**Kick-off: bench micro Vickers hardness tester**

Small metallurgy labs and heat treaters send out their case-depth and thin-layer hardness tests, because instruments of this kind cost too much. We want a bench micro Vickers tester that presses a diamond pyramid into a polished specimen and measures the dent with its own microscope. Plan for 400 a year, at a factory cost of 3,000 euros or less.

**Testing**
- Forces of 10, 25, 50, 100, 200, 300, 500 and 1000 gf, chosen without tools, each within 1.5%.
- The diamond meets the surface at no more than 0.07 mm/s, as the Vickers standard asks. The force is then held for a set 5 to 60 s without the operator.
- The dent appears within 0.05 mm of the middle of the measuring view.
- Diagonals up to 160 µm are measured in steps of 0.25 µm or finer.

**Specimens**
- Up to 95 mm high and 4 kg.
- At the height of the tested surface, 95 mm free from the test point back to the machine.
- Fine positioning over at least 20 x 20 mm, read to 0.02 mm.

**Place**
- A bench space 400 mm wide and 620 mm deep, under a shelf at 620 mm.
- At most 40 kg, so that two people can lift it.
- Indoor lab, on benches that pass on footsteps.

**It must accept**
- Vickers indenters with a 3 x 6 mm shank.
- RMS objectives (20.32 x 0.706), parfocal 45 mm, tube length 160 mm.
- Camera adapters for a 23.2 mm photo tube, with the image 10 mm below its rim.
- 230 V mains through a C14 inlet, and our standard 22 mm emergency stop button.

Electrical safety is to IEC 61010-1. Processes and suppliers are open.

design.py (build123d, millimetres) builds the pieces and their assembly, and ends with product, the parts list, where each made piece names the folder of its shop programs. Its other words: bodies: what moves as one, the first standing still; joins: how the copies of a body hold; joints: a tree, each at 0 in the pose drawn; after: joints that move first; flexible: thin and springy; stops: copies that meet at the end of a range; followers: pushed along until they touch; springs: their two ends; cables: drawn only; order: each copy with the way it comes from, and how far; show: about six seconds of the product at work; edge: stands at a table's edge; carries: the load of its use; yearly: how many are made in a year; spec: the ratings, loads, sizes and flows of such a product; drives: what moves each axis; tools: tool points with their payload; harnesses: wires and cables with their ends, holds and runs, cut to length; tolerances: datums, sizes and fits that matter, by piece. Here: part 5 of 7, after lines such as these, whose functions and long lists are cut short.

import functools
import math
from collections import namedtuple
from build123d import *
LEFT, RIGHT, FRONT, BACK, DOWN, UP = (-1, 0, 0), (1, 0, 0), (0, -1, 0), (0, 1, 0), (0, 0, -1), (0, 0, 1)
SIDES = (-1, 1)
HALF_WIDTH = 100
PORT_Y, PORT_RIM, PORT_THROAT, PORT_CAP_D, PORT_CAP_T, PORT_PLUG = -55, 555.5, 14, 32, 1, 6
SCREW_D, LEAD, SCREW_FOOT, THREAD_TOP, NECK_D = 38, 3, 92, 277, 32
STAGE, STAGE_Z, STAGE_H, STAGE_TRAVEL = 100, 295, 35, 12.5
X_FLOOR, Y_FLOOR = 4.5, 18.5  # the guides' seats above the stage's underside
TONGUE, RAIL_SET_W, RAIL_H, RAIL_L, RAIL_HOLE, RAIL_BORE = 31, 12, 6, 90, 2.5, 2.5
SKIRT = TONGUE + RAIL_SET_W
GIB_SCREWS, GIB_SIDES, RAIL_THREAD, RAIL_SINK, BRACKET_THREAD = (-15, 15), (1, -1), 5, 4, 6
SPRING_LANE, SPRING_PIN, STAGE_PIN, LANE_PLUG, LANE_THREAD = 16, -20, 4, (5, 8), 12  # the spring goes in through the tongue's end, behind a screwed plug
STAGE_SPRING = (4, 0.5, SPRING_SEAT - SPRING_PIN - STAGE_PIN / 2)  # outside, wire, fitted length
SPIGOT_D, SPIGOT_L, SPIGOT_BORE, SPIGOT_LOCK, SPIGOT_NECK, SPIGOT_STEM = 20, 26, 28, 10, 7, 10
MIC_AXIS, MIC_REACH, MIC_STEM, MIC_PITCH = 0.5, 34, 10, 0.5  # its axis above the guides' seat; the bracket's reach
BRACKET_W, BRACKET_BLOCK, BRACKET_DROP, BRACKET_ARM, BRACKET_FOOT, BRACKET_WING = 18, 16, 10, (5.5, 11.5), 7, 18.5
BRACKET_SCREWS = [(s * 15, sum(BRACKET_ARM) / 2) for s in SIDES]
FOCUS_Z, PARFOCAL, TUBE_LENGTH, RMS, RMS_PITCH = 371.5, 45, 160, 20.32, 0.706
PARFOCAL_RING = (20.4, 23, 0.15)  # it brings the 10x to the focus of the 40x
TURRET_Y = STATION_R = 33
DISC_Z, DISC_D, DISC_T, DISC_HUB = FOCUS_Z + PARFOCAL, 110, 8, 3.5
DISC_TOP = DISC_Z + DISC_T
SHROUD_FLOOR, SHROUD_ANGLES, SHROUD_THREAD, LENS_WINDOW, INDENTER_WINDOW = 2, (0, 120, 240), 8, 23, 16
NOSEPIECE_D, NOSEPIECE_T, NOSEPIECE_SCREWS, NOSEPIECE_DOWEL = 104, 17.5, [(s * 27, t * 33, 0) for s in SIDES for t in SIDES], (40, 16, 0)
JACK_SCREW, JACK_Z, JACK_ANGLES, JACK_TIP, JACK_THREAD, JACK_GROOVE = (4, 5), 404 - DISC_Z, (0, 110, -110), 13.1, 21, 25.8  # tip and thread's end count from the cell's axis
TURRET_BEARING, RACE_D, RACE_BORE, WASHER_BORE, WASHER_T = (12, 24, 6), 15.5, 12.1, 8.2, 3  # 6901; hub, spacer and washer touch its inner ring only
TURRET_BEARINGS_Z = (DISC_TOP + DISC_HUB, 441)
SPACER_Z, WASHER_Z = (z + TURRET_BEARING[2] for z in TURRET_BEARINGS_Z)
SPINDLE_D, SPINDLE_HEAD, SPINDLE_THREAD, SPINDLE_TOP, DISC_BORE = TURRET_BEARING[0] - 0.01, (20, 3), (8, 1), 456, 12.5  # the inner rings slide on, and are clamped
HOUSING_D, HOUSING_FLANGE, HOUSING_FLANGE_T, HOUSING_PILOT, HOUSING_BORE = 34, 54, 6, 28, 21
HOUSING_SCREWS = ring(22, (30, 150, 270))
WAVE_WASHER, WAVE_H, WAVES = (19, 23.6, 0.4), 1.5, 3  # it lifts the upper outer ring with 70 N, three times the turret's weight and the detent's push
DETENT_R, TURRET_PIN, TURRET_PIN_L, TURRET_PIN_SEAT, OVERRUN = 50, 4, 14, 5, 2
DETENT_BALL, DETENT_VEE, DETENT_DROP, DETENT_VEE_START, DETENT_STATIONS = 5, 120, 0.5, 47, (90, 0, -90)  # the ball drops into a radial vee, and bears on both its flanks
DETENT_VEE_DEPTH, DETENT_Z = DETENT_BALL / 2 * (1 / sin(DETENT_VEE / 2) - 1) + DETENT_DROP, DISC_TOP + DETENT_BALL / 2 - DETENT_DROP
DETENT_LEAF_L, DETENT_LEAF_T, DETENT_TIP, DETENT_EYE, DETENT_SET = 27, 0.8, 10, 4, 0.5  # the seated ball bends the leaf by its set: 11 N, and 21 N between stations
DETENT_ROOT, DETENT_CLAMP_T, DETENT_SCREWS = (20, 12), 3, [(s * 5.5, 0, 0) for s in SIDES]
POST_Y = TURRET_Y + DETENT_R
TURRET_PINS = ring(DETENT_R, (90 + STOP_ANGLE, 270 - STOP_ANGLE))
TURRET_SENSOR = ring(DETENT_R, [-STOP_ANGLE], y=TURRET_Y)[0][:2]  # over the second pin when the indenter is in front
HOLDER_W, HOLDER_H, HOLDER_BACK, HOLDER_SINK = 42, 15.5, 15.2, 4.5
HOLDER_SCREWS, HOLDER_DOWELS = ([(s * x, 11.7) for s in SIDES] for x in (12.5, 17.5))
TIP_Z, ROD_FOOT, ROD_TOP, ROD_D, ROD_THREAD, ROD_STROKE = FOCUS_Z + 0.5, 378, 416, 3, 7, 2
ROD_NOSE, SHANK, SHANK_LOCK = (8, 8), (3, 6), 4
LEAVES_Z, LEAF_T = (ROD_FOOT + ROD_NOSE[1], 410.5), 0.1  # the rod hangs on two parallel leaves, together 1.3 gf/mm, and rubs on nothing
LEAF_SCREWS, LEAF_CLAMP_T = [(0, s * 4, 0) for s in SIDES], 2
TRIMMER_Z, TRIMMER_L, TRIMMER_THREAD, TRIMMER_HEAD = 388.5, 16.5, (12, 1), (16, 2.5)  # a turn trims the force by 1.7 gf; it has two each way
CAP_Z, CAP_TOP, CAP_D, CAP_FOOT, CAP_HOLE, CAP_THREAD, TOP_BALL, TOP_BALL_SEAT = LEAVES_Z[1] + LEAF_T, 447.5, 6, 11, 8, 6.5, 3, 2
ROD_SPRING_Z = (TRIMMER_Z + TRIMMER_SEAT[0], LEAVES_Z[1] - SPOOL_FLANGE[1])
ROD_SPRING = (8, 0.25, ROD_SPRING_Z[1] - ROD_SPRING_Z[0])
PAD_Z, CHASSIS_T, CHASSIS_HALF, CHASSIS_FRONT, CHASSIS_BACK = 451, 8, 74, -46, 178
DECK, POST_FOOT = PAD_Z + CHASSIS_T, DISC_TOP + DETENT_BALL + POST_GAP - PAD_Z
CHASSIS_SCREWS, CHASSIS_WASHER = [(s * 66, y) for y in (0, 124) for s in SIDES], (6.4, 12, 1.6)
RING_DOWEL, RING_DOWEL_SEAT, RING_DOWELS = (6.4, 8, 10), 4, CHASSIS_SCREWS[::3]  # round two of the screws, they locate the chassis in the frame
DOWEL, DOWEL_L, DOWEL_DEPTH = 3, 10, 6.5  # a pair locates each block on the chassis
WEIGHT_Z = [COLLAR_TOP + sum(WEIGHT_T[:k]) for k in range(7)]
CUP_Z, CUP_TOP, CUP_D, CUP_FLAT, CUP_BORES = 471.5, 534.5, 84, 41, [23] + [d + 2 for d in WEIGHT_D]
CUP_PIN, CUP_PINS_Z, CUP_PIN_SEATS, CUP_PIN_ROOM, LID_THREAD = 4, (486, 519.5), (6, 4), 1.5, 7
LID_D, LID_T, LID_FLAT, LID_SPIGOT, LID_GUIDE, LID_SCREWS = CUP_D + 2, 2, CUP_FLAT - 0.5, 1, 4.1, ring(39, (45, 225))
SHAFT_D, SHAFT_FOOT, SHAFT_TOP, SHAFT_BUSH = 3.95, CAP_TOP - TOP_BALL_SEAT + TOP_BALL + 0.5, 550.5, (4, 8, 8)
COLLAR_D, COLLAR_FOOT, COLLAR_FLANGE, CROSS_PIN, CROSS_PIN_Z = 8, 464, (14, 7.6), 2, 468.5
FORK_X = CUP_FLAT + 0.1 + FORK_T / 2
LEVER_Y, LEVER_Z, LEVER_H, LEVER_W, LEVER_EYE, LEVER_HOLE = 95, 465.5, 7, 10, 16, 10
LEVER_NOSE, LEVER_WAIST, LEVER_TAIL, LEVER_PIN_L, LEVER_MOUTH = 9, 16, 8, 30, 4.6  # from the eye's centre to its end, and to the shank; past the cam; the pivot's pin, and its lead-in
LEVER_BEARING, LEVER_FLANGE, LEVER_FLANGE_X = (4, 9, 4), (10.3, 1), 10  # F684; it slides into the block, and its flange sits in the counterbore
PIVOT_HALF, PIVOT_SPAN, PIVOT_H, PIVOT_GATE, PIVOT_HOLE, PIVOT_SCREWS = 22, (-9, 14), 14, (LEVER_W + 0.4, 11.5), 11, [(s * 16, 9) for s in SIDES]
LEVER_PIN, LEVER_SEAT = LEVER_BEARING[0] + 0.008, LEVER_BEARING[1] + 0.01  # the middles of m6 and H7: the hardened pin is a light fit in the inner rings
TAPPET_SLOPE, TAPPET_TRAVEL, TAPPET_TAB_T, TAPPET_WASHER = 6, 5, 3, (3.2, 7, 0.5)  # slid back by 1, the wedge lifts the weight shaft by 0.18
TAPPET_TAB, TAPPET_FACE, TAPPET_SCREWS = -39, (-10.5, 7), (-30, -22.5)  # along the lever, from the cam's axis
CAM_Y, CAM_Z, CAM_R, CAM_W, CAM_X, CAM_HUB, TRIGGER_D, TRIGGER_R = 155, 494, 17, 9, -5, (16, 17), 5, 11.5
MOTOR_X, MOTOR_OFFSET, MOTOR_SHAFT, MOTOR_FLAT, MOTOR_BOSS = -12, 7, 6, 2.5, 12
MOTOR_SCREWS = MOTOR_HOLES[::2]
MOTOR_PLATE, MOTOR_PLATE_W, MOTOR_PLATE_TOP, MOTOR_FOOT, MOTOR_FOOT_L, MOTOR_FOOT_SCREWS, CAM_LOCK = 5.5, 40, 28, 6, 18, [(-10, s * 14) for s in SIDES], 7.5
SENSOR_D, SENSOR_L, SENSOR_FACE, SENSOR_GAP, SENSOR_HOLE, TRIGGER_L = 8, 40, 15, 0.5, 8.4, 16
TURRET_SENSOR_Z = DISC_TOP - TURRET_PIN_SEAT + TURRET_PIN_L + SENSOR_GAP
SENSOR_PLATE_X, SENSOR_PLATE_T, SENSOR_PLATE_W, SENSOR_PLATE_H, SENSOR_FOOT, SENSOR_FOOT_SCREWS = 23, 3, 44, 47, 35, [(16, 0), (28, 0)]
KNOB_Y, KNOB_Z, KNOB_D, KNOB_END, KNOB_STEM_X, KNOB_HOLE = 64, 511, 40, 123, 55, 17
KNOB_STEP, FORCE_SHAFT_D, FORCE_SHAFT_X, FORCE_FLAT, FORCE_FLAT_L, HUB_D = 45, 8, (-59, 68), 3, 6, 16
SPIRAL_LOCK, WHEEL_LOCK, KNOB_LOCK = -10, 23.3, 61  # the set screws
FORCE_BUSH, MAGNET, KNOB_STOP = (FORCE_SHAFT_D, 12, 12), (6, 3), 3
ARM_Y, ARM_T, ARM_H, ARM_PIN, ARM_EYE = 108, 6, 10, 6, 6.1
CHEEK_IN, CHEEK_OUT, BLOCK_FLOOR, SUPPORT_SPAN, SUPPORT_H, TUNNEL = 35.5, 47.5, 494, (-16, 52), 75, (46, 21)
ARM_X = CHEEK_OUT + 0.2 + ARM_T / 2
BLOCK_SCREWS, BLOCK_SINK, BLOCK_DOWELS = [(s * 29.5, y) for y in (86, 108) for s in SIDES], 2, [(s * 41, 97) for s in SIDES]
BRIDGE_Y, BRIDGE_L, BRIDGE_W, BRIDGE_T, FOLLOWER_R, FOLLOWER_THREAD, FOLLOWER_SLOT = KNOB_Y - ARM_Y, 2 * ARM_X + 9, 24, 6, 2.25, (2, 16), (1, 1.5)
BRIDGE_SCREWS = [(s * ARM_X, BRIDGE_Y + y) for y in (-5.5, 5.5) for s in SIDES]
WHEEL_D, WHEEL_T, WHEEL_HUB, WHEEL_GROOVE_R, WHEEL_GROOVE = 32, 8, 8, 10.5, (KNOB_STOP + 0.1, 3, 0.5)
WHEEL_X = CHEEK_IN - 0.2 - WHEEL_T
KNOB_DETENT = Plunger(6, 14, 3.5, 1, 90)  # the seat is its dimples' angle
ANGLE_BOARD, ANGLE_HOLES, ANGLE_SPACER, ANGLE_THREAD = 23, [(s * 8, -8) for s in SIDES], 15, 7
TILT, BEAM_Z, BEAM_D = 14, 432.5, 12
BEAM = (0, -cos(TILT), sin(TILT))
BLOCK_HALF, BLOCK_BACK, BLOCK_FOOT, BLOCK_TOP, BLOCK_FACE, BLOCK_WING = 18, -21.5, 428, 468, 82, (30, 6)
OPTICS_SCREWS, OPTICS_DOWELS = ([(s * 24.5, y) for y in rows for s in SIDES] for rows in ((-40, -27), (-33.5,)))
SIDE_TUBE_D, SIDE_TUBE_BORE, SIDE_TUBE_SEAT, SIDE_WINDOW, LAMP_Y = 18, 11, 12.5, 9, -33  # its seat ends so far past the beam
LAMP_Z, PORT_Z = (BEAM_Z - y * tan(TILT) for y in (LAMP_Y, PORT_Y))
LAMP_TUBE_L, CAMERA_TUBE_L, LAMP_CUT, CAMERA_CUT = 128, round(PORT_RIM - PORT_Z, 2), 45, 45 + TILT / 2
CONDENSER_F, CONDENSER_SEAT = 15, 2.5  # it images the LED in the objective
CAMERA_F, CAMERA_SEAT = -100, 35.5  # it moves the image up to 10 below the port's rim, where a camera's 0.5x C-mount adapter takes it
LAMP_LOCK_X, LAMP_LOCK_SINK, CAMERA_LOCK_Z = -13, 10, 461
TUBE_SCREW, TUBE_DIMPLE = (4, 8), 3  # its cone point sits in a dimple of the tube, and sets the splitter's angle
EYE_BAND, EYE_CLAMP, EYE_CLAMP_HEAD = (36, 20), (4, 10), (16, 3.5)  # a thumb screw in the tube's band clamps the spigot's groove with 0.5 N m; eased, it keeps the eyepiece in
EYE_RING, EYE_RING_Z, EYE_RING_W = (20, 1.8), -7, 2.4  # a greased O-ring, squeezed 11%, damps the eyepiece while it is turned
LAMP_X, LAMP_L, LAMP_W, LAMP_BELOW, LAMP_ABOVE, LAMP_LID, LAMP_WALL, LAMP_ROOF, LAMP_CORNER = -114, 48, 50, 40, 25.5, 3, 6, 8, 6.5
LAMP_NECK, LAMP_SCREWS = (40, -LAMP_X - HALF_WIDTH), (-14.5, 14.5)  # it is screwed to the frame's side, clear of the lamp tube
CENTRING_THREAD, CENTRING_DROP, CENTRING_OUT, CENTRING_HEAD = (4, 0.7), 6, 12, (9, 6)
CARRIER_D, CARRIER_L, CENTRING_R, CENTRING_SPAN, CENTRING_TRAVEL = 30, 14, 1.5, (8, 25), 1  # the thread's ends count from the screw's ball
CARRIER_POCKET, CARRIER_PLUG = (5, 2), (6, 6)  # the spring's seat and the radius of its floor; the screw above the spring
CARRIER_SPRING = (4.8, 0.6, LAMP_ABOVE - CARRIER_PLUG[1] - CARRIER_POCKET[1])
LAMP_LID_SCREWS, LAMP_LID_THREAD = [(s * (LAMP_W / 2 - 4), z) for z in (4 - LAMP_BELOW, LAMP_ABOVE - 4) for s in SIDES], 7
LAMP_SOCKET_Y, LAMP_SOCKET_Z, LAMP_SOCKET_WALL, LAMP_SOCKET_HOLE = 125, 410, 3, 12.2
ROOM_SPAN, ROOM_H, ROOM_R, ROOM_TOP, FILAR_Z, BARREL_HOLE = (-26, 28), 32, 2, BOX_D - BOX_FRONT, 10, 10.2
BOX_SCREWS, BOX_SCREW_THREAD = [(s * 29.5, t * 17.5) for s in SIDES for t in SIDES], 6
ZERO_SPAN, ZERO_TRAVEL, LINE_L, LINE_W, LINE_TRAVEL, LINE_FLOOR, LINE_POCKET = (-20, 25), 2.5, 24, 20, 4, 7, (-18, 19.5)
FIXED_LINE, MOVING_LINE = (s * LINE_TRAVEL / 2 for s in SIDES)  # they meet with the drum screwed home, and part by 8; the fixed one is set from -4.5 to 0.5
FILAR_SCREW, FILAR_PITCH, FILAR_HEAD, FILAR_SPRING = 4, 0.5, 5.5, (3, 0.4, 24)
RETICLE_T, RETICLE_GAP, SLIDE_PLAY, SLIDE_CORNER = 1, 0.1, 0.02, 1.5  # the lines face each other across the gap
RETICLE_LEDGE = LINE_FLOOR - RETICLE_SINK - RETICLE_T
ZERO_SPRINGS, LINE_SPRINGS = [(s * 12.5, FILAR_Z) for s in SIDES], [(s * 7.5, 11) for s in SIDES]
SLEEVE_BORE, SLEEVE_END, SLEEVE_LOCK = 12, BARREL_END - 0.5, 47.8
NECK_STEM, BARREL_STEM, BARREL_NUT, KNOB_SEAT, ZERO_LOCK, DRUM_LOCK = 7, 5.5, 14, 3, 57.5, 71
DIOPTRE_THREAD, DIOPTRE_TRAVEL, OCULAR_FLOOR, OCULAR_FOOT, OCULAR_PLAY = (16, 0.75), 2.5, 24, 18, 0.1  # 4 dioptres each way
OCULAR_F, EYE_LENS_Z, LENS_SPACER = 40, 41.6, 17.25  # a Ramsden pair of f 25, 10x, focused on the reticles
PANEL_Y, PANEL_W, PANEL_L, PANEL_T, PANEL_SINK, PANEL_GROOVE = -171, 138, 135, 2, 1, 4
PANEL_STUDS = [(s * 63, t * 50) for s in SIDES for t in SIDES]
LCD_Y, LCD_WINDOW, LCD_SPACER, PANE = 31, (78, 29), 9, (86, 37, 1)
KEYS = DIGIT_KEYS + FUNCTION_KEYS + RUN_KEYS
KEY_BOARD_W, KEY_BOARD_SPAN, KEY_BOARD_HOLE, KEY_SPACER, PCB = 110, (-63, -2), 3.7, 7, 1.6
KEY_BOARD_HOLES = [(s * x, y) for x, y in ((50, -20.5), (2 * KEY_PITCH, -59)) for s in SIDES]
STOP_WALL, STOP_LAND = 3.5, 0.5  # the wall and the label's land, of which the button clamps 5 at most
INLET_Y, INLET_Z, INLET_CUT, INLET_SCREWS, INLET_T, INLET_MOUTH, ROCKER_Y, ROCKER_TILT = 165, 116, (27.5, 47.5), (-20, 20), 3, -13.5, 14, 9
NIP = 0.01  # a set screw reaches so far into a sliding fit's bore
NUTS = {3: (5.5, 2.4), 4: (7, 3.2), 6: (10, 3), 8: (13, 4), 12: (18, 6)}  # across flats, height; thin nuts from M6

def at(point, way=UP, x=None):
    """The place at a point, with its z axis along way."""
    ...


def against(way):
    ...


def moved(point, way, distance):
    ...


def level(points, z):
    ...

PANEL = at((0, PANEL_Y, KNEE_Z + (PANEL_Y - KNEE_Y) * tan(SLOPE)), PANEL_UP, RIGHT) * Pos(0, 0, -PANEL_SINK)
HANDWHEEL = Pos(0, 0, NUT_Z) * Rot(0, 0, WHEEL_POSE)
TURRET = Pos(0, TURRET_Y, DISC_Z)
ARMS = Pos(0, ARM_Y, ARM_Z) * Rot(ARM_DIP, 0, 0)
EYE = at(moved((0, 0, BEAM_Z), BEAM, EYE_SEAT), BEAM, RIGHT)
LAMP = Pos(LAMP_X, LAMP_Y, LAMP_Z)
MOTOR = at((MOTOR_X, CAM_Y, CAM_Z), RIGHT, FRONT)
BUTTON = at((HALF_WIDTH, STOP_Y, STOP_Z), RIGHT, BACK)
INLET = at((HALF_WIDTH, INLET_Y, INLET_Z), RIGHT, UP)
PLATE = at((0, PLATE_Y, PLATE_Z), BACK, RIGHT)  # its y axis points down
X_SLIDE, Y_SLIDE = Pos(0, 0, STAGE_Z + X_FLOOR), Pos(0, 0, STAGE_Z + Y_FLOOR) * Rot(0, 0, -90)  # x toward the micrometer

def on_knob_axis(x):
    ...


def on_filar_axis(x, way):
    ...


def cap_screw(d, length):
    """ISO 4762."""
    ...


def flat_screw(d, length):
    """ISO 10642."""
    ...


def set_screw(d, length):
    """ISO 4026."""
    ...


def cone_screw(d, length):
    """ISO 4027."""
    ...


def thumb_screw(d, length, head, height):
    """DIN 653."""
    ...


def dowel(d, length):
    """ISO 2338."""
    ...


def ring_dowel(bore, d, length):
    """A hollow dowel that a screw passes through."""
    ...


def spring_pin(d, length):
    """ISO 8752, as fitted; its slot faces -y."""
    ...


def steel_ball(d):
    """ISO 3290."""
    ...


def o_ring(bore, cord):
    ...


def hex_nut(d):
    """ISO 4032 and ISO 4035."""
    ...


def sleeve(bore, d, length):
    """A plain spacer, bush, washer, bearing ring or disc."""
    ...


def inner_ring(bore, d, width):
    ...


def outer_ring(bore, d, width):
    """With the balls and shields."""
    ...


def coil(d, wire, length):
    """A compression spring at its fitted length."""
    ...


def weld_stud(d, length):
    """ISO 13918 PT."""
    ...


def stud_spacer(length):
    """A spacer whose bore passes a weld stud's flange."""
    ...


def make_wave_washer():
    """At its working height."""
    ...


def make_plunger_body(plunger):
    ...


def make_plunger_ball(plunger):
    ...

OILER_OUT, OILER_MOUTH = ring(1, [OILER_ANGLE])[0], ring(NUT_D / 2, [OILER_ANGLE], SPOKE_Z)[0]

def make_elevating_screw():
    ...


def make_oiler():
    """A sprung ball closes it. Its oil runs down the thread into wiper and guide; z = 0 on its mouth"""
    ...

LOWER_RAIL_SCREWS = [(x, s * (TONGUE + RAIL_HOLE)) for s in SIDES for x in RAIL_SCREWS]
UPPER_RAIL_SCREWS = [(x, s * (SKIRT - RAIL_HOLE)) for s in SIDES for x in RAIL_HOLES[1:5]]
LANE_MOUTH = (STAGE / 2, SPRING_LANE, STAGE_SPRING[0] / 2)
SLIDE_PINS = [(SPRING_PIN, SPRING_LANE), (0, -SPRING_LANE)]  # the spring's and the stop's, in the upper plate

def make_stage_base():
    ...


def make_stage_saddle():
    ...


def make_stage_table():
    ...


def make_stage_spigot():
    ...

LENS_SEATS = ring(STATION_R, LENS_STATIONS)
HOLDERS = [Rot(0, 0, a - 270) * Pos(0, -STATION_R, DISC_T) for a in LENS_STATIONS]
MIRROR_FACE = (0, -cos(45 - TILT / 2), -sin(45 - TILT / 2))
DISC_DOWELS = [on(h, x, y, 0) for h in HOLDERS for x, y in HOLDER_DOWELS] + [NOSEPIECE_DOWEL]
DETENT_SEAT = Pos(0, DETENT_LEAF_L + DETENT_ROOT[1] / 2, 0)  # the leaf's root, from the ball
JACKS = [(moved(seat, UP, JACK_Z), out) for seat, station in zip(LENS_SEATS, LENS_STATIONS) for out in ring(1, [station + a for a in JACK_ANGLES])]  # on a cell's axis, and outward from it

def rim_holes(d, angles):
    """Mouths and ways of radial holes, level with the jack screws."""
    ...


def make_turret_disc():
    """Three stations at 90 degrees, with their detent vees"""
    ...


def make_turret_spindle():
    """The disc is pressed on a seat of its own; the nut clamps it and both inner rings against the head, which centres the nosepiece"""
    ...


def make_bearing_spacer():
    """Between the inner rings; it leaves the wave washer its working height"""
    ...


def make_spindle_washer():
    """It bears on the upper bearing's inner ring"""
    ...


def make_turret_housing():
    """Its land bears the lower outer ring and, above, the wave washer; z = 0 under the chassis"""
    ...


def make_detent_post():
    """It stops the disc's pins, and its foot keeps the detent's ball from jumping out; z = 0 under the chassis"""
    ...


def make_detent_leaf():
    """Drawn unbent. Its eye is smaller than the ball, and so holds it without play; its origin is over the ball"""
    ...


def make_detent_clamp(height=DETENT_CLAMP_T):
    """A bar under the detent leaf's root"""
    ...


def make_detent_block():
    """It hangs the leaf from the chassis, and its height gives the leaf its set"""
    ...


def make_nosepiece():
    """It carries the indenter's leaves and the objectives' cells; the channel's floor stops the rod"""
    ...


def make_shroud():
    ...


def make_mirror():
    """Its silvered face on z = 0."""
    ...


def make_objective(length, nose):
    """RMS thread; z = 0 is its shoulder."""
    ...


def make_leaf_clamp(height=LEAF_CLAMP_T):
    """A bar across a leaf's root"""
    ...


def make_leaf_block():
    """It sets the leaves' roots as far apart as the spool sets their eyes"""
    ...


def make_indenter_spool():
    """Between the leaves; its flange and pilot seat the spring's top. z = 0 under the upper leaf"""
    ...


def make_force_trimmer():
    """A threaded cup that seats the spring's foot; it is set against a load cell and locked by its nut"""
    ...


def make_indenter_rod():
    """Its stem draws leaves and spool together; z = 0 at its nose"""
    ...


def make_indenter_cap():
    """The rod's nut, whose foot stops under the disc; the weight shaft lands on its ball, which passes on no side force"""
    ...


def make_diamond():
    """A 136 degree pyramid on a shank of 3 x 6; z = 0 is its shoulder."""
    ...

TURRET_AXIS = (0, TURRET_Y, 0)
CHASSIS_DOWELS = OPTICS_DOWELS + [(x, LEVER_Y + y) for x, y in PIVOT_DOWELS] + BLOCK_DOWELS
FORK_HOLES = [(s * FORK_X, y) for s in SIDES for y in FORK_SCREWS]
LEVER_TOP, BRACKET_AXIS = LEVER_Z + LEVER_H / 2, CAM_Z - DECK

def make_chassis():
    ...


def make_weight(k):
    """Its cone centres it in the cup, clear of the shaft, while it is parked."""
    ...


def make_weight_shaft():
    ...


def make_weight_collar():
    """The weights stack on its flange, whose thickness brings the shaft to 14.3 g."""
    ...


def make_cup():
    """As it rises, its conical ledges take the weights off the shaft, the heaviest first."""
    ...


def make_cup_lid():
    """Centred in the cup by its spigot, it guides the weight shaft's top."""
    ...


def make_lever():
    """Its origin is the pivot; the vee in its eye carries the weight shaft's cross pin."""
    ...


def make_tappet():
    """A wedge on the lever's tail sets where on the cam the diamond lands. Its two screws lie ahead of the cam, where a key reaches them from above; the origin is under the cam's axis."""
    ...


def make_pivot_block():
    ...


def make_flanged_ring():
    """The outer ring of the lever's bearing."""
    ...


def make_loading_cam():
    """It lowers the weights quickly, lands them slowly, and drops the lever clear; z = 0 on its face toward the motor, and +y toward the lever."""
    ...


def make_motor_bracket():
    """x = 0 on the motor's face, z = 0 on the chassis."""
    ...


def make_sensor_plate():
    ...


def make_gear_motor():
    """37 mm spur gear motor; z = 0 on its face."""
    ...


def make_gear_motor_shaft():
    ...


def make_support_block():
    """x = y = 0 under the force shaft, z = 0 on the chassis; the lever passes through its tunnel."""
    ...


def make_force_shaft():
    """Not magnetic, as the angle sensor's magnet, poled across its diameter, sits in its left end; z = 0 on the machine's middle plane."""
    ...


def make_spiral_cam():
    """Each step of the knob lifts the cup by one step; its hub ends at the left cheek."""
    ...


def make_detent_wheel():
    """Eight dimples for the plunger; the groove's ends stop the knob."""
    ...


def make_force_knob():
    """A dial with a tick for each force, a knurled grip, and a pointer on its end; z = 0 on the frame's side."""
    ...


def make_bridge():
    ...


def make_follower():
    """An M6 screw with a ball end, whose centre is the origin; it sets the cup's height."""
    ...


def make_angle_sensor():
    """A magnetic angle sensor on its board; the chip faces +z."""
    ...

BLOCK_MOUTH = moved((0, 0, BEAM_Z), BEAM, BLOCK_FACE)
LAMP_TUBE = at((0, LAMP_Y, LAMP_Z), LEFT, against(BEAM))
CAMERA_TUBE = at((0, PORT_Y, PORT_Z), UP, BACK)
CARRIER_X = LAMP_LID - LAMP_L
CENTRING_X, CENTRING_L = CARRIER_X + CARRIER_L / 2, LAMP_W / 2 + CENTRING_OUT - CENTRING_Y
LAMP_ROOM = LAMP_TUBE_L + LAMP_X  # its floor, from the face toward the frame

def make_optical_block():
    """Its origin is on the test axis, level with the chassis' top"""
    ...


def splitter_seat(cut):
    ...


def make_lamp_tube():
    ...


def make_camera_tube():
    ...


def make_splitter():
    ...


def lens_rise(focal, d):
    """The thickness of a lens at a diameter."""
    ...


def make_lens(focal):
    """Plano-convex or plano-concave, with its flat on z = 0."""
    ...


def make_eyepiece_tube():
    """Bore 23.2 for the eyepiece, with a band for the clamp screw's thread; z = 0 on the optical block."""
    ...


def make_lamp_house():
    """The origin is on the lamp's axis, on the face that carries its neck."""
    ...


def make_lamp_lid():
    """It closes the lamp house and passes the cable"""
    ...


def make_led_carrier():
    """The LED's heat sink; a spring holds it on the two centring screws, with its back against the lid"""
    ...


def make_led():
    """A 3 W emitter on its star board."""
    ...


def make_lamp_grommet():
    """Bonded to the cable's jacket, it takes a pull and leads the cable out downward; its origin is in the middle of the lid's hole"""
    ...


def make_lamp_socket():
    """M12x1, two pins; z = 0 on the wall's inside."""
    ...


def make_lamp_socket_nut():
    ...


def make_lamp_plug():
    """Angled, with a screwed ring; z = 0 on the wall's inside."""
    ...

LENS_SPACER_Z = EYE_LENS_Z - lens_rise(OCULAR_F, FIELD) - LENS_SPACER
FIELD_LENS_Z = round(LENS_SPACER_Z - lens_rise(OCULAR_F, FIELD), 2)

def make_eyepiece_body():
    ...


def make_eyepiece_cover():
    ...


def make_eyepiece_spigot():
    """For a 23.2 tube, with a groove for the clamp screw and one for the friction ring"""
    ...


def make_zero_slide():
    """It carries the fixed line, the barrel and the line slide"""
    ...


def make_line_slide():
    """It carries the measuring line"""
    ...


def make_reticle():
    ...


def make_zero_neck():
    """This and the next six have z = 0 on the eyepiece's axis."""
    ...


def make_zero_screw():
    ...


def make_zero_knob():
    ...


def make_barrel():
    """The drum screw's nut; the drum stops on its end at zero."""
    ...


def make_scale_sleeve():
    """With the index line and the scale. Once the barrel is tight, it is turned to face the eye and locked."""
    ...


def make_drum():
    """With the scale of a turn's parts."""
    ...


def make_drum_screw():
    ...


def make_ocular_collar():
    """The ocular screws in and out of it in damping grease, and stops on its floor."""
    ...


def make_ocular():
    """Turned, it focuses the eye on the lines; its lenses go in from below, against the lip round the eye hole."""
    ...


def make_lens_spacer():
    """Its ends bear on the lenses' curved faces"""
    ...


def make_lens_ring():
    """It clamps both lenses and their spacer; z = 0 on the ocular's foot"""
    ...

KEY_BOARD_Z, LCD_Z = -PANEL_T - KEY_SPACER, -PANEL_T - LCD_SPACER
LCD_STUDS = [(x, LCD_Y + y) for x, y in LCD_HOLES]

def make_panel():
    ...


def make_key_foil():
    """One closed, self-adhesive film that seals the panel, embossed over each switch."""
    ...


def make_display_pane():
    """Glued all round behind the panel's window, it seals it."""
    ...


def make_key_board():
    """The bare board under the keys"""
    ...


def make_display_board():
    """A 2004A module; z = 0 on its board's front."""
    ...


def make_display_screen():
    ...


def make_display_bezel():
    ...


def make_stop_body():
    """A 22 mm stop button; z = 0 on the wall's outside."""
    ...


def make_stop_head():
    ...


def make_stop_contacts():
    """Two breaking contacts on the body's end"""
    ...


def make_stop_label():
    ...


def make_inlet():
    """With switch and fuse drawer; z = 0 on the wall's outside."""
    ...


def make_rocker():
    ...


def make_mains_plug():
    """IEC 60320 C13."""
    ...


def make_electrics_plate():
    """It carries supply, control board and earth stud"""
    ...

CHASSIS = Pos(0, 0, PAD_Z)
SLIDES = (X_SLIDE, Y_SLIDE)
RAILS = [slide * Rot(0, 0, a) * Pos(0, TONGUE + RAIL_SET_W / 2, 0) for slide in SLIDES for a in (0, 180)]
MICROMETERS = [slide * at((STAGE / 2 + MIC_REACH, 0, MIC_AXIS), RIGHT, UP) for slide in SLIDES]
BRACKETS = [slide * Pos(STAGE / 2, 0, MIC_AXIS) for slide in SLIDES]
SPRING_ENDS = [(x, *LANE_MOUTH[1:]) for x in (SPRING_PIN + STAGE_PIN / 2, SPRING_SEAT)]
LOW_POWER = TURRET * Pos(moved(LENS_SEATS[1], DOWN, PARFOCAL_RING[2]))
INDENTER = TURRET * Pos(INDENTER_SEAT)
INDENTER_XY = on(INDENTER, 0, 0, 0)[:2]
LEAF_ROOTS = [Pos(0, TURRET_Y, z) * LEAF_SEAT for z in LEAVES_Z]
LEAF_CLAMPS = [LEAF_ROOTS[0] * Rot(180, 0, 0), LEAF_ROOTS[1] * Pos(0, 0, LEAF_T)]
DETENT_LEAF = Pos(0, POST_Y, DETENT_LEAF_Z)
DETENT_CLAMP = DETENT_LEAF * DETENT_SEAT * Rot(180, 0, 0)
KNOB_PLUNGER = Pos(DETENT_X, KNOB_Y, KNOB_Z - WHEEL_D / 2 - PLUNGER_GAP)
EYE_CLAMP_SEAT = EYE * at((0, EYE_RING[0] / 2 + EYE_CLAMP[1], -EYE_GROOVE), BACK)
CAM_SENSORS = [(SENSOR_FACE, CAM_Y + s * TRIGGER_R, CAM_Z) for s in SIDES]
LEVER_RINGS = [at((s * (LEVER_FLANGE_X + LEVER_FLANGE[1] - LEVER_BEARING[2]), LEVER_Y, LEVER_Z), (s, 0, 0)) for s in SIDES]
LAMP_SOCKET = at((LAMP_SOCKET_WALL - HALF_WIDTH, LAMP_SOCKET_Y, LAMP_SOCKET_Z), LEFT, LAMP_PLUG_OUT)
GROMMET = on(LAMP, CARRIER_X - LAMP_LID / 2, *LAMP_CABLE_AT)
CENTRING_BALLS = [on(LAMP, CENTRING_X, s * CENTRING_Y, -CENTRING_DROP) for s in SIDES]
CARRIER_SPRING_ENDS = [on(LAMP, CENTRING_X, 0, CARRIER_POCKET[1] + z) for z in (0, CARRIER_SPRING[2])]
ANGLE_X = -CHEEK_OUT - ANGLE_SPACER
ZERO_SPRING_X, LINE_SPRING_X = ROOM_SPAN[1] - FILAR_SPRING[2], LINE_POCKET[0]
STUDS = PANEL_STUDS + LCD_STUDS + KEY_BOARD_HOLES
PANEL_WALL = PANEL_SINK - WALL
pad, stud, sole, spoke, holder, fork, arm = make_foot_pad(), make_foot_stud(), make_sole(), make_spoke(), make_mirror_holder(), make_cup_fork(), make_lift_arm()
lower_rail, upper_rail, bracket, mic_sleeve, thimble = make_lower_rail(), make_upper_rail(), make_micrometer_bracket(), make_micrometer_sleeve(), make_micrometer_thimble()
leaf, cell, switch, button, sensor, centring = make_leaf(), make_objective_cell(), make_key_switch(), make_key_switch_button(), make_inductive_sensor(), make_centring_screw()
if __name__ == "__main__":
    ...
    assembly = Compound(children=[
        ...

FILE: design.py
        HANDWHEEL * at(moved(OILER_MOUTH, OILER_OUT, -0.5), OILER_OUT) * make_oiler(),  # Oiler-1
        Pos(0, 0, SCREW_FOOT) * make_elevating_screw(),  # Elevating screw-1
        at((0.5 - SPIGOT_D / 2 - 10, 0, STAGE_Z - SPIGOT_LOCK), LEFT) * set_screw(5, 10),  # Stage lock screw-1

        Pos(0, 0, STAGE_Z) * make_stage_spigot(),  # Stage spigot-1
        Pos(0, 0, STAGE_Z) * make_stage_base(),  # Stage base-1
        Pos(0, 0, STAGE_Z) * make_stage_saddle(),  # Stage saddle-1
        Pos(0, 0, STAGE_Z) * make_stage_table(),  # Stage table-1
        *[place * lower_rail for place in RAILS],  # Lower rail
        *[place * upper_rail for place in RAILS],  # Upper rail
        *[X_SLIDE * at((x, y, -X_FLOOR), DOWN) * flat_screw(3, 10) for x, y in LOWER_RAIL_SCREWS],  # Base rail screw
        *[Y_SLIDE * at((x, y, X_FLOOR + RAIL_H + RAIL_SINK - Y_FLOOR), DOWN) * cap_screw(3, 8) for x, y in LOWER_RAIL_SCREWS],  # Saddle rail screw
        *[slide * at((x, y, RAIL_BORE), DOWN) * cap_screw(2, 8) for slide in SLIDES for x, y in UPPER_RAIL_SCREWS],  # Upper rail screw
        *[slide * at((x, side * (SKIRT + 6), RAIL_H / 2), (0, side, 0)) * set_screw(3, 6) for slide, side in zip(SLIDES, GIB_SIDES) for x in GIB_SCREWS],  # Gib screw
        *[slide * Pos(x, y, 0.5) * dowel(STAGE_PIN, 10) for slide in SLIDES for x, y in SLIDE_PINS],  # Slide pin
        *[slide * at(LANE_MOUTH, RIGHT) * set_screw(*LANE_PLUG) for slide in SLIDES],  # Lane plug
        *[slide * at(SPRING_ENDS[0], RIGHT) * coil(*STAGE_SPRING) for slide in SLIDES],  # Stage spring
        *[place * bracket for place in BRACKETS],  # Micrometer bracket
        *[place * at((BRACKET_FOOT, y, z), RIGHT) * cap_screw(3, 12) for place in BRACKETS for y, z in BRACKET_SCREWS],  # Bracket screw
        *[place * at((MIC_REACH - BRACKET_BLOCK / 2, 0, -MIC_STEM / 2 - 5), DOWN) * set_screw(4, 5) for place in BRACKETS],  # Micrometer lock screw
        *[place * mic_sleeve for place in MICROMETERS],  # Micrometer sleeve
        *[place * thimble for place in MICROMETERS],  # Micrometer thimble

        CHASSIS * make_chassis(),  # Chassis-1
        *[Pos(x, y, DECK) * sleeve(*CHASSIS_WASHER) for x, y in CHASSIS_SCREWS],  # Chassis washer
        *[Pos(x, y, DECK + CHASSIS_WASHER[2]) * cap_screw(6, 25) for x, y in CHASSIS_SCREWS],  # Chassis screw
        *[Pos(x, y, PAD_Z - RING_DOWEL_SEAT) * ring_dowel(*RING_DOWEL) for x, y in RING_DOWELS],  # Ring dowel
        *[Pos(x, y, DECK - DOWEL_L / 2) * dowel(DOWEL, DOWEL_L) for x, y in CHASSIS_DOWELS],  # Chassis dowel
        CHASSIS * Pos(TURRET_AXIS) * make_turret_housing(),  # Turret housing-1
        *[CHASSIS * Pos(TURRET_AXIS) * at(p, DOWN) * cap_screw(3, 12) for p in level(HOUSING_SCREWS, -HOUSING_FLANGE_T)],  # Housing screw
        *[Pos(0, TURRET_Y, z) * outer_ring(*TURRET_BEARING) for z in TURRET_BEARINGS_Z],  # Turret outer ring
        *[Pos(0, TURRET_Y, z) * inner_ring(*TURRET_BEARING) for z in TURRET_BEARINGS_Z],  # Turret inner ring
        Pos(0, TURRET_Y, SPACER_Z) * make_bearing_spacer(),  # Bearing spacer-1
        Pos(0, TURRET_Y, TURRET_BEARINGS_Z[1] - WAVE_H) * make_wave_washer(),  # Wave washer-1
        Pos(0, TURRET_Y, WASHER_Z) * make_spindle_washer(),  # Spindle washer-1
        Pos(0, TURRET_Y, WASHER_Z + WASHER_T) * hex_nut(SPINDLE_THREAD[0]),  # Spindle nut-1
        CHASSIS * Pos(0, POST_Y, 0) * make_detent_post(),  # Detent post-1
        DETENT_LEAF * DETENT_SEAT * Pos(0, 0, DETENT_LEAF_T) * make_detent_block(),  # Detent block-1
        DETENT_LEAF * make_detent_leaf(),  # Detent leaf-1
        DETENT_CLAMP * make_detent_clamp(),  # Detent clamp-1
        *[DETENT_CLAMP * Pos(p) * cap_screw(4, 35) for p in level(DETENT_SCREWS, DETENT_CLAMP_T)],  # Detent screw
        Pos(0, POST_Y, DETENT_Z) * steel_ball(DETENT_BALL),  # Detent ball-1
        *[place * sensor for place in (Pos(*TURRET_SENSOR, TURRET_SENSOR_Z), *(at(p, RIGHT) for p in CAM_SENSORS))],  # Sensor
        *[place * hex_nut(8) for place in (Pos(*TURRET_SENSOR, DECK), *(at((x, y, z), RIGHT, UP) for _, y, z in CAM_SENSORS for x in (SENSOR_PLATE_X - NUTS[8][1], SENSOR_PLATE_X + SENSOR_PLATE_T)))],  # Sensor nut
        TURRET * make_turret_disc(),  # Turret disc-1
        TURRET * make_turret_spindle(),  # Turret spindle-1
        *[TURRET * Pos(p) * dowel(TURRET_PIN, TURRET_PIN_L) for p in level(TURRET_PINS, DISC_T - TURRET_PIN_SEAT)],  # Turret pin
        *[TURRET * place * holder for place in HOLDERS],  # Mirror holder
        *[TURRET * Pos(moved(p, DOWN, DOWEL_L / 2)) * dowel(TURRET_PIN, DOWEL_L) for p in DISC_DOWELS],  # Disc dowel
        *[TURRET * place * Pos(x, y, HOLDER_H - HOLDER_SINK) * cap_screw(2.5, 16) for place in HOLDERS for x, y in HOLDER_SCREWS],  # Holder screw
        *[TURRET * place * at((0, 0, BEAM_Z - DISC_TOP), MIRROR_FACE, RIGHT) * make_mirror() for place in HOLDERS],  # Mirror
        TURRET * Pos(LENS_SEATS[0]) * make_objective(PARFOCAL - 0.6, 6),  # Objective 40x-1
        LOW_POWER * sleeve(*PARFOCAL_RING),  # Parfocal ring-1
        LOW_POWER * make_objective(PARFOCAL - 7, 10),  # Objective 10x-1
        TURRET * make_shroud(),  # Shroud-1
        *[TURRET * at(mouth, against(inward)) * flat_screw(3, 10) for mouth, inward in rim_holes(DISC_D, SHROUD_ANGLES)],  # Shroud screw
        TURRET * make_nosepiece(),  # Nosepiece-1
        *[TURRET * at(p, DOWN) * cap_screw(4, 25) for p in level(NOSEPIECE_SCREWS, -NOSEPIECE_T)],  # Nosepiece screw
        *[TURRET * Pos(seat) * cell for seat in LENS_SEATS],  # Objective cell
        *[TURRET * at(moved(centre, out, JACK_TIP + JACK_SCREW[1]), out) * set_screw(*JACK_SCREW) for centre, out in JACKS],  # Jack screw
        *[Pos(*INDENTER_XY, z) * leaf for z in LEAVES_Z],  # Leaf
        LEAF_ROOTS[0] * Pos(0, 0, LEAF_T) * make_leaf_block(),  # Leaf block-1
        *[place * make_leaf_clamp() for place in LEAF_CLAMPS],  # Leaf clamp
        *[LEAF_CLAMPS[0] * Pos(p) * cap_screw(2.5, 20) for p in level(LEAF_SCREWS, LEAF_CLAMP_T)],  # Lower leaf screw
        *[LEAF_CLAMPS[1] * Pos(p) * cap_screw(2.5, 8) for p in level(LEAF_SCREWS, LEAF_CLAMP_T)],  # Upper leaf screw
        Pos(*INDENTER_XY, TRIMMER_Z) * make_force_trimmer(),  # Force trimmer-1
        INDENTER * at((0, 0, -NOSEPIECE_T), DOWN) * hex_nut(TRIMMER_THREAD[0]),  # Trimmer nut-1
        Pos(*INDENTER_XY, ROD_FOOT) * make_indenter_rod(),  # Indenter rod-1
        Pos(*INDENTER_XY, LEAVES_Z[1]) * make_indenter_spool(),  # Indenter spool-1
        Pos(*INDENTER_XY, ROD_SPRING_Z[0]) * coil(*ROD_SPRING),  # Indenter spring-1
        Pos(*INDENTER_XY, CAP_Z) * make_indenter_cap(),  # Indenter cap-1
        Pos(*INDENTER_XY, CAP_TOP - TOP_BALL_SEAT + TOP_BALL / 2) * steel_ball(TOP_BALL),  # Top ball-1
        Pos(*INDENTER_XY, ROD_FOOT) * make_diamond(),  # Diamond-1
        Pos(*INDENTER_XY, ROD_FOOT) * at((NIP - SHANK[0] / 2 - 2.5, 0, SHANK_LOCK), LEFT) * set_screw(2, 2.5),  # Diamond screw-1

        CHASSIS * sleeve(*SHAFT_BUSH),  # Shaft bush-1
        Pos(0, 0, SHAFT_FOOT) * make_weight_shaft(),  # Weight shaft-1
        Pos(0, 0, COLLAR_FOOT) * make_weight_collar(),  # Weight collar-1
        at((-LEVER_EYE / 2, 0, CROSS_PIN_Z), RIGHT, FRONT) * spring_pin(CROSS_PIN, LEVER_EYE),  # Cross pin-1
        Pos(0, 0, WEIGHT_Z[0]) * make_weight(0),  # Weight for 25 gf-1
        Pos(0, 0, WEIGHT_Z[1]) * make_weight(1),  # Weight for 50 gf-1
        Pos(0, 0, WEIGHT_Z[2]) * make_weight(2),  # Weight for 100 gf-1
        Pos(0, 0, WEIGHT_Z[3]) * make_weight(3),  # Weight for 200 gf-1
        Pos(0, 0, WEIGHT_Z[4]) * make_weight(4),  # Weight for 300 gf-1
        Pos(0, 0, WEIGHT_Z[5]) * make_weight(5),  # Weight for 500 gf-1
        Pos(0, 0, WEIGHT_Z[6]) * make_weight(6),  # Weight for 1000 gf-1
        Pos(0, 0, CUP_Z) * make_cup(),  # Cup-1
        *[at((s * (CUP_FLAT - CUP_PIN_SEATS[0]), 0, CUP_PINS_Z[0]), (s, 0, 0)) * dowel(CUP_PIN, 12) for s in SIDES],  # Lower cup pin
        *[at((s * (CUP_FLAT - CUP_PIN_SEATS[1]), 0, CUP_PINS_Z[1]), (s, 0, 0)) * dowel(CUP_PIN, 16) for s in SIDES],  # Upper cup pin
        Pos(0, 0, CUP_TOP) * make_cup_lid(),  # Cup lid-1
        *[Pos(p) * flat_screw(2.5, 8) for p in level(LID_SCREWS, CUP_TOP + LID_T)],  # Lid screw
        *[Pos(s * FORK_X, 0, DECK) * fork for s in SIDES],  # Cup fork
        *[at(p, DOWN) * cap_screw(3, 16) for p in level(FORK_HOLES, PAD_Z)],  # Fork screw
        Pos(0, LEVER_Y, LEVER_Z) * make_lever(),  # Lever-1
        at((-LEVER_PIN_L / 2, LEVER_Y, LEVER_Z), RIGHT) * dowel(LEVER_PIN, LEVER_PIN_L),  # Lever pin-1
        Pos(0, CAM_Y, LEVER_TOP) * make_tappet(),  # Tappet-1
        *[Pos(0, CAM_Y + y, LEVER_TOP + TAPPET_TAB_T) * sleeve(*TAPPET_WASHER) for y in TAPPET_SCREWS],  # Tappet washer
        *[Pos(0, CAM_Y + y, LEVER_TOP + TAPPET_TAB_T + TAPPET_WASHER[2]) * cap_screw(3, 10) for y in TAPPET_SCREWS],  # Tappet screw
        *[place * make_flanged_ring() for place in LEVER_RINGS],  # Lever outer ring
        *[place * inner_ring(*LEVER_BEARING) for place in LEVER_RINGS],  # Lever inner ring
        Pos(0, LEVER_Y, DECK) * make_pivot_block(),  # Pivot block-1
        *[Pos(x, LEVER_Y + y, DECK + PIVOT_H) * cap_screw(4, 20) for x, y in PIVOT_SCREWS],  # Pivot screw
        Pos(MOTOR_X, CAM_Y, DECK) * make_motor_bracket(),  # Motor bracket-1
        *[Pos(MOTOR_X + x, CAM_Y + y, DECK + MOTOR_FOOT) * cap_screw(4, 12) for x, y in MOTOR_FOOT_SCREWS],  # Motor bracket screw
        MOTOR * make_gear_motor(),  # Motor-1
        MOTOR * Rot(0, 0, 180) * make_gear_motor_shaft(),  # Motor shaft-1
        *[MOTOR * Pos(p) * flat_screw(3, 8) for p in level(MOTOR_SCREWS, MOTOR_PLATE)],  # Motor screw
        MOTOR * Pos(0, 0, CAM_X - MOTOR_X) * make_loading_cam(),  # Loading cam-1
        Pos(CAM_LOCK, CAM_Y, CAM_Z + MOTOR_FLAT + 5) * set_screw(4, 5),  # Cam screw-1
        MOTOR * Pos(TRIGGER_R, 0, SENSOR_FACE - SENSOR_GAP - TRIGGER_L - MOTOR_X) * dowel(TRIGGER_D, TRIGGER_L),  # Trigger pin-1
        Pos(SENSOR_PLATE_X, CAM_Y, DECK) * make_sensor_plate(),  # Sensor plate-1
        *[Pos(SENSOR_PLATE_X + x, CAM_Y + y, DECK + SENSOR_PLATE_T) * cap_screw(4, 10) for x, y in SENSOR_FOOT_SCREWS],  # Sensor plate screw

        Pos(0, KNOB_Y, DECK) * make_support_block(),  # Support block-1
        *[Pos(x, y, BLOCK_FLOOR - BLOCK_SINK) * cap_screw(5, 40) for x, y in BLOCK_SCREWS],  # Block screw
        *[on_knob_axis(x) * sleeve(*FORCE_BUSH) for x in (-CHEEK_OUT, CHEEK_IN)],  # Force bush
        KNOB_PLUNGER * make_plunger_body(KNOB_DETENT),  # Knob plunger-1
        KNOB_PLUNGER * make_plunger_ball(KNOB_DETENT),  # Knob plunger ball-1
        on_knob_axis(0) * make_force_shaft(),  # Force shaft-1
        on_knob_axis(FORCE_SHAFT_X[0]) * sleeve(0, *MAGNET),  # Magnet-1
        on_knob_axis(0) * make_spiral_cam(),  # Spiral cam-1
        on_knob_axis(WHEEL_X) * make_detent_wheel(),  # Detent wheel-1

        on_knob_axis(HALF_WIDTH) * make_force_knob(),  # Force knob-1
        *[Pos(x, KNOB_Y, KNOB_Z + FORCE_FLAT + 5) * set_screw(4, 5) for x in (SPIRAL_LOCK, WHEEL_LOCK, KNOB_LOCK)],  # Force shaft screw
        at((CHEEK_IN - 2.5, KNOB_Y, KNOB_Z - WHEEL_GROOVE_R), RIGHT) * dowel(KNOB_STOP, 12),  # Knob stop pin-1
        *[ARMS * Pos(s * ARM_X, 0, 0) * arm for s in SIDES],  # Lift arm
        *[ARMS * at((s * (ARM_X + ARM_T / 2 + 0.3), 0, 0), (-s, 0, 0)) * dowel(ARM_PIN, 16) for s in SIDES],  # Arm pin
        ARMS * Pos(0, BRIDGE_Y, ARM_H / 2) * make_bridge(),  # Bridge-1
        *[ARMS * Pos(x, y, ARM_H / 2 + BRIDGE_T) * cap_screw(3, 12) for x, y in BRIDGE_SCREWS],  # Bridge screw
        ARMS * Pos(0, BRIDGE_Y, 0) * make_follower(),  # Follower-1
        ARMS * Pos(0, BRIDGE_Y, ARM_H / 2 + BRIDGE_T) * hex_nut(6),  # Follower nut-1
        on_knob_axis(ANGLE_X) * make_angle_sensor(),  # Angle sensor-1
        *[on_knob_axis(ANGLE_X) * Pos(y, z, 0) * sleeve(3.2, 6, ANGLE_SPACER) for y, z in ANGLE_HOLES],  # Angle spacer
        *[on_knob_axis(ANGLE_X) * at((y, z, -PCB), DOWN) * cap_screw(3, 22) for y, z in ANGLE_HOLES],  # Angle screw

        Pos(0, 0, DECK) * make_optical_block(),  # Optical block-1
        *[Pos(x, y, DECK + BLOCK_WING[1]) * cap_screw(4, 12) for x, y in OPTICS_SCREWS],  # Optics screw
        LAMP_TUBE * make_lamp_tube(),  # Lamp tube-1
        CAMERA_TUBE * make_camera_tube(),  # Camera tube-1
        *[tube * splitter_seat(cut) * make_splitter() for tube, cut in ((LAMP_TUBE, LAMP_CUT), (CAMERA_TUBE, CAMERA_CUT))],  # Splitter
        *[place * Pos(0, 0, (SIDE_TUBE_D - TUBE_DIMPLE) / 2 + TUBE_SCREW[0] / 8 + TUBE_SCREW[1]) * cone_screw(*TUBE_SCREW) for place in (Pos(LAMP_LOCK_X, LAMP_Y, LAMP_Z), at((0, PORT_Y, CAMERA_LOCK_Z), RIGHT))],  # Tube screw
        LAMP_TUBE * at((0, 0, LAMP_TUBE_L - CONDENSER_SEAT + lens_rise(CONDENSER_F, SIDE_TUBE_BORE)), DOWN) * make_lens(CONDENSER_F),  # Condenser-1
        CAMERA_TUBE * Pos(0, 0, CAMERA_TUBE_L - CAMERA_SEAT) * make_lens(CAMERA_F),  # Camera lens-1
        at(BLOCK_MOUTH, BEAM, RIGHT) * make_eyepiece_tube(),  # Eyepiece tube-1
        EYE_CLAMP_SEAT * thumb_screw(*EYE_CLAMP, *EYE_CLAMP_HEAD),  # Clamp screw-1
        LAMP * make_lamp_house(),  # Lamp house-1
        *[LAMP * at((-LAMP_ROOM, y, 0), LEFT) * cap_screw(4, 35) for y in LAMP_SCREWS],  # Lamp house screw
        LAMP * Pos(CARRIER_X, 0, 0) * make_lamp_lid(),  # Lamp lid-1
        *[LAMP * at((-LAMP_L, y, z), LEFT) * flat_screw(2.5, 8) for y, z in LAMP_LID_SCREWS],  # Lamp lid screw
        Pos(GROMMET) * make_lamp_grommet(),  # Lamp grommet-1
        LAMP * at((CARRIER_X, 0, 0), RIGHT, UP) * make_led_carrier(),  # LED carrier-1
        LAMP * at((CARRIER_X + CARRIER_L, 0, 0), RIGHT) * make_led(),  # LED-1
        *[at(ball, (0, s, 0)) * centring for ball, s in zip(CENTRING_BALLS, SIDES)],  # Centring screw
        *[LAMP * at((CENTRING_X, s * LAMP_W / 2, -CENTRING_DROP), (0, s, 0)) * hex_nut(CENTRING_THREAD[0]) for s in SIDES],  # Centring nut
        Pos(CARRIER_SPRING_ENDS[0]) * coil(*CARRIER_SPRING),  # Carrier spring-1
        LAMP * Pos(CENTRING_X, 0, LAMP_ABOVE) * set_screw(*CARRIER_PLUG),  # Carrier screw-1
        LAMP_SOCKET * make_lamp_socket(),  # Lamp socket-1
        LAMP_SOCKET * Pos(0, 0, LAMP_SOCKET_WALL) * make_lamp_socket_nut(),  # Lamp socket nut-1
        LAMP_SOCKET * make_lamp_plug(),  # Lamp plug-1

        EYE * make_eyepiece_body(),  # Eyepiece body-1
        EYE * make_eyepiece_cover(),  # Eyepiece cover-1
        *[EYE * at(p, DOWN) * flat_screw(2.5, 8) for p in level(BOX_SCREWS, 0)],  # Eyepiece screw
        EYE * make_eyepiece_spigot(),  # Eyepiece spigot-1
        EYE * Pos(0, 0, EYE_RING_Z) * o_ring(*EYE_RING),  # Friction ring-1
        EYE * make_zero_slide(),  # Zero slide-1
        EYE * make_line_slide(),  # Line slide-1
        *[EYE * Pos(x, 0, z) * make_reticle() for x, z in ((FIXED_LINE, RETICLE_LEDGE), (MOVING_LINE, LINE_FLOOR + SLIDE_PLAY + RETICLE_GAP))],  # Reticle
        *[EYE * at((x, y, z), RIGHT) * coil(*FILAR_SPRING) for x, places in ((ZERO_SPRING_X, ZERO_SPRINGS), (LINE_SPRING_X, LINE_SPRINGS)) for y, z in places],  # Filar spring
        on_filar_axis(0, LEFT) * make_zero_neck(),  # Zero neck-1
        on_filar_axis(0, LEFT) * make_zero_screw(),  # Zero screw-1
        on_filar_axis(0, LEFT) * make_zero_knob(),  # Zero knob-1
        EYE * at((-ZERO_LOCK, 0, FILAR_Z - KNOB_SEAT / 2 + NIP - 6), DOWN) * set_screw(3, 6),  # Zero lock screw-1
        on_filar_axis(0, RIGHT) * make_barrel(),  # Barrel-1
        on_filar_axis(0, RIGHT) * make_scale_sleeve(),  # Scale sleeve-1
        EYE * at((SLEEVE_LOCK, 0, FILAR_Z - SLEEVE_BORE / 2 + NIP - 5), DOWN) * set_screw(3, 5),  # Sleeve lock screw-1
        on_filar_axis(0, RIGHT) * make_drum(),  # Drum-1
        on_filar_axis(0, RIGHT) * make_drum_screw(),  # Drum screw-1
        EYE * Pos(DRUM_LOCK, 0, FILAR_Z + KNOB_SEAT / 2 - NIP + 12) * set_screw(3, 12),  # Drum lock screw-1
        EYE * make_ocular_collar(),  # Ocular collar-1
        EYE * make_ocular(),  # Ocular-1
        *[EYE * at((0, 0, z), way) * make_lens(OCULAR_F) for z, way in ((FIELD_LENS_Z, UP), (EYE_LENS_Z, DOWN))],  # Ocular lens
        EYE * Pos(0, 0, LENS_SPACER_Z) * make_lens_spacer(),  # Lens spacer-1
        EYE * Pos(0, 0, OCULAR_FOOT) * make_lens_ring(),  # Lens ring-1

        PANEL * make_panel(),  # Panel-1
        PANEL * make_key_foil(),  # Key foil-1
        PANEL * Pos(0, LCD_Y, -PANEL_T - PANE[2]) * make_display_pane(),  # Display pane-1
        *[PANEL * at((x, y, -PANEL_T), DOWN) * weld_stud(3, 16) for x, y in STUDS],  # Panel stud
        *[PANEL * at((x, y, PANEL_WALL), DOWN) * sleeve(3.2, 7, 0.5) for x, y in PANEL_STUDS],  # Panel washer
        *[PANEL * at((x, y, z), DOWN) * hex_nut(3) for points, z in ((PANEL_STUDS, PANEL_WALL - 0.5), (LCD_STUDS, LCD_Z - PCB), (KEY_BOARD_HOLES, KEY_BOARD_Z - PCB)) for x, y in points],  # Panel nut
        *[PANEL * Pos(x, y, LCD_Z) * stud_spacer(LCD_SPACER) for x, y in LCD_STUDS],  # Display spacer
        PANEL * Pos(0, LCD_Y, LCD_Z) * make_display_board(),  # Display board-1
        PANEL * Pos(0, LCD_Y, LCD_Z) * make_display_screen(),  # Display screen-1
        PANEL * Pos(0, LCD_Y, LCD_Z) * make_display_bezel(),  # Display bezel-1
        *[PANEL * Pos(x, y, KEY_BOARD_Z) * stud_spacer(KEY_SPACER) for x, y in KEY_BOARD_HOLES],  # Key board spacer
        PANEL * Pos(0, 0, KEY_BOARD_Z - PCB) * make_key_board(),  # Key board-1
        *[PANEL * Pos(x, y, KEY_BOARD_Z) * switch for x, y in KEYS],  # Key switch
        *[PANEL * Pos(x, y, KEY_BOARD_Z) * button for x, y in KEYS],  # Key switch button

        BUTTON * make_stop_label(),  # Stop label-1
        BUTTON * make_stop_body(),  # Stop body-1
        BUTTON * make_stop_head(),  # Stop head-1
        BUTTON * Pos(0, 0, -STOP_WALL - 6) * sleeve(22, 29, 6),  # Stop nut-1
        BUTTON * make_stop_contacts(),  # Stop contacts-1
        INLET * make_inlet(),  # Inlet-1
        INLET * Pos(0, ROCKER_Y, INLET_T - 1) * Rot(0, -ROCKER_TILT, 0) * make_rocker(),  # Rocker-1
        *[INLET * Pos(x, 0, INLET_T) * flat_screw(3, 10) for x in INLET_SCREWS],  # Inlet screw
        INLET * make_mains_plug(),  # Mains plug-1
        PLATE * make_electrics_plate(),  # Electrics plate-1
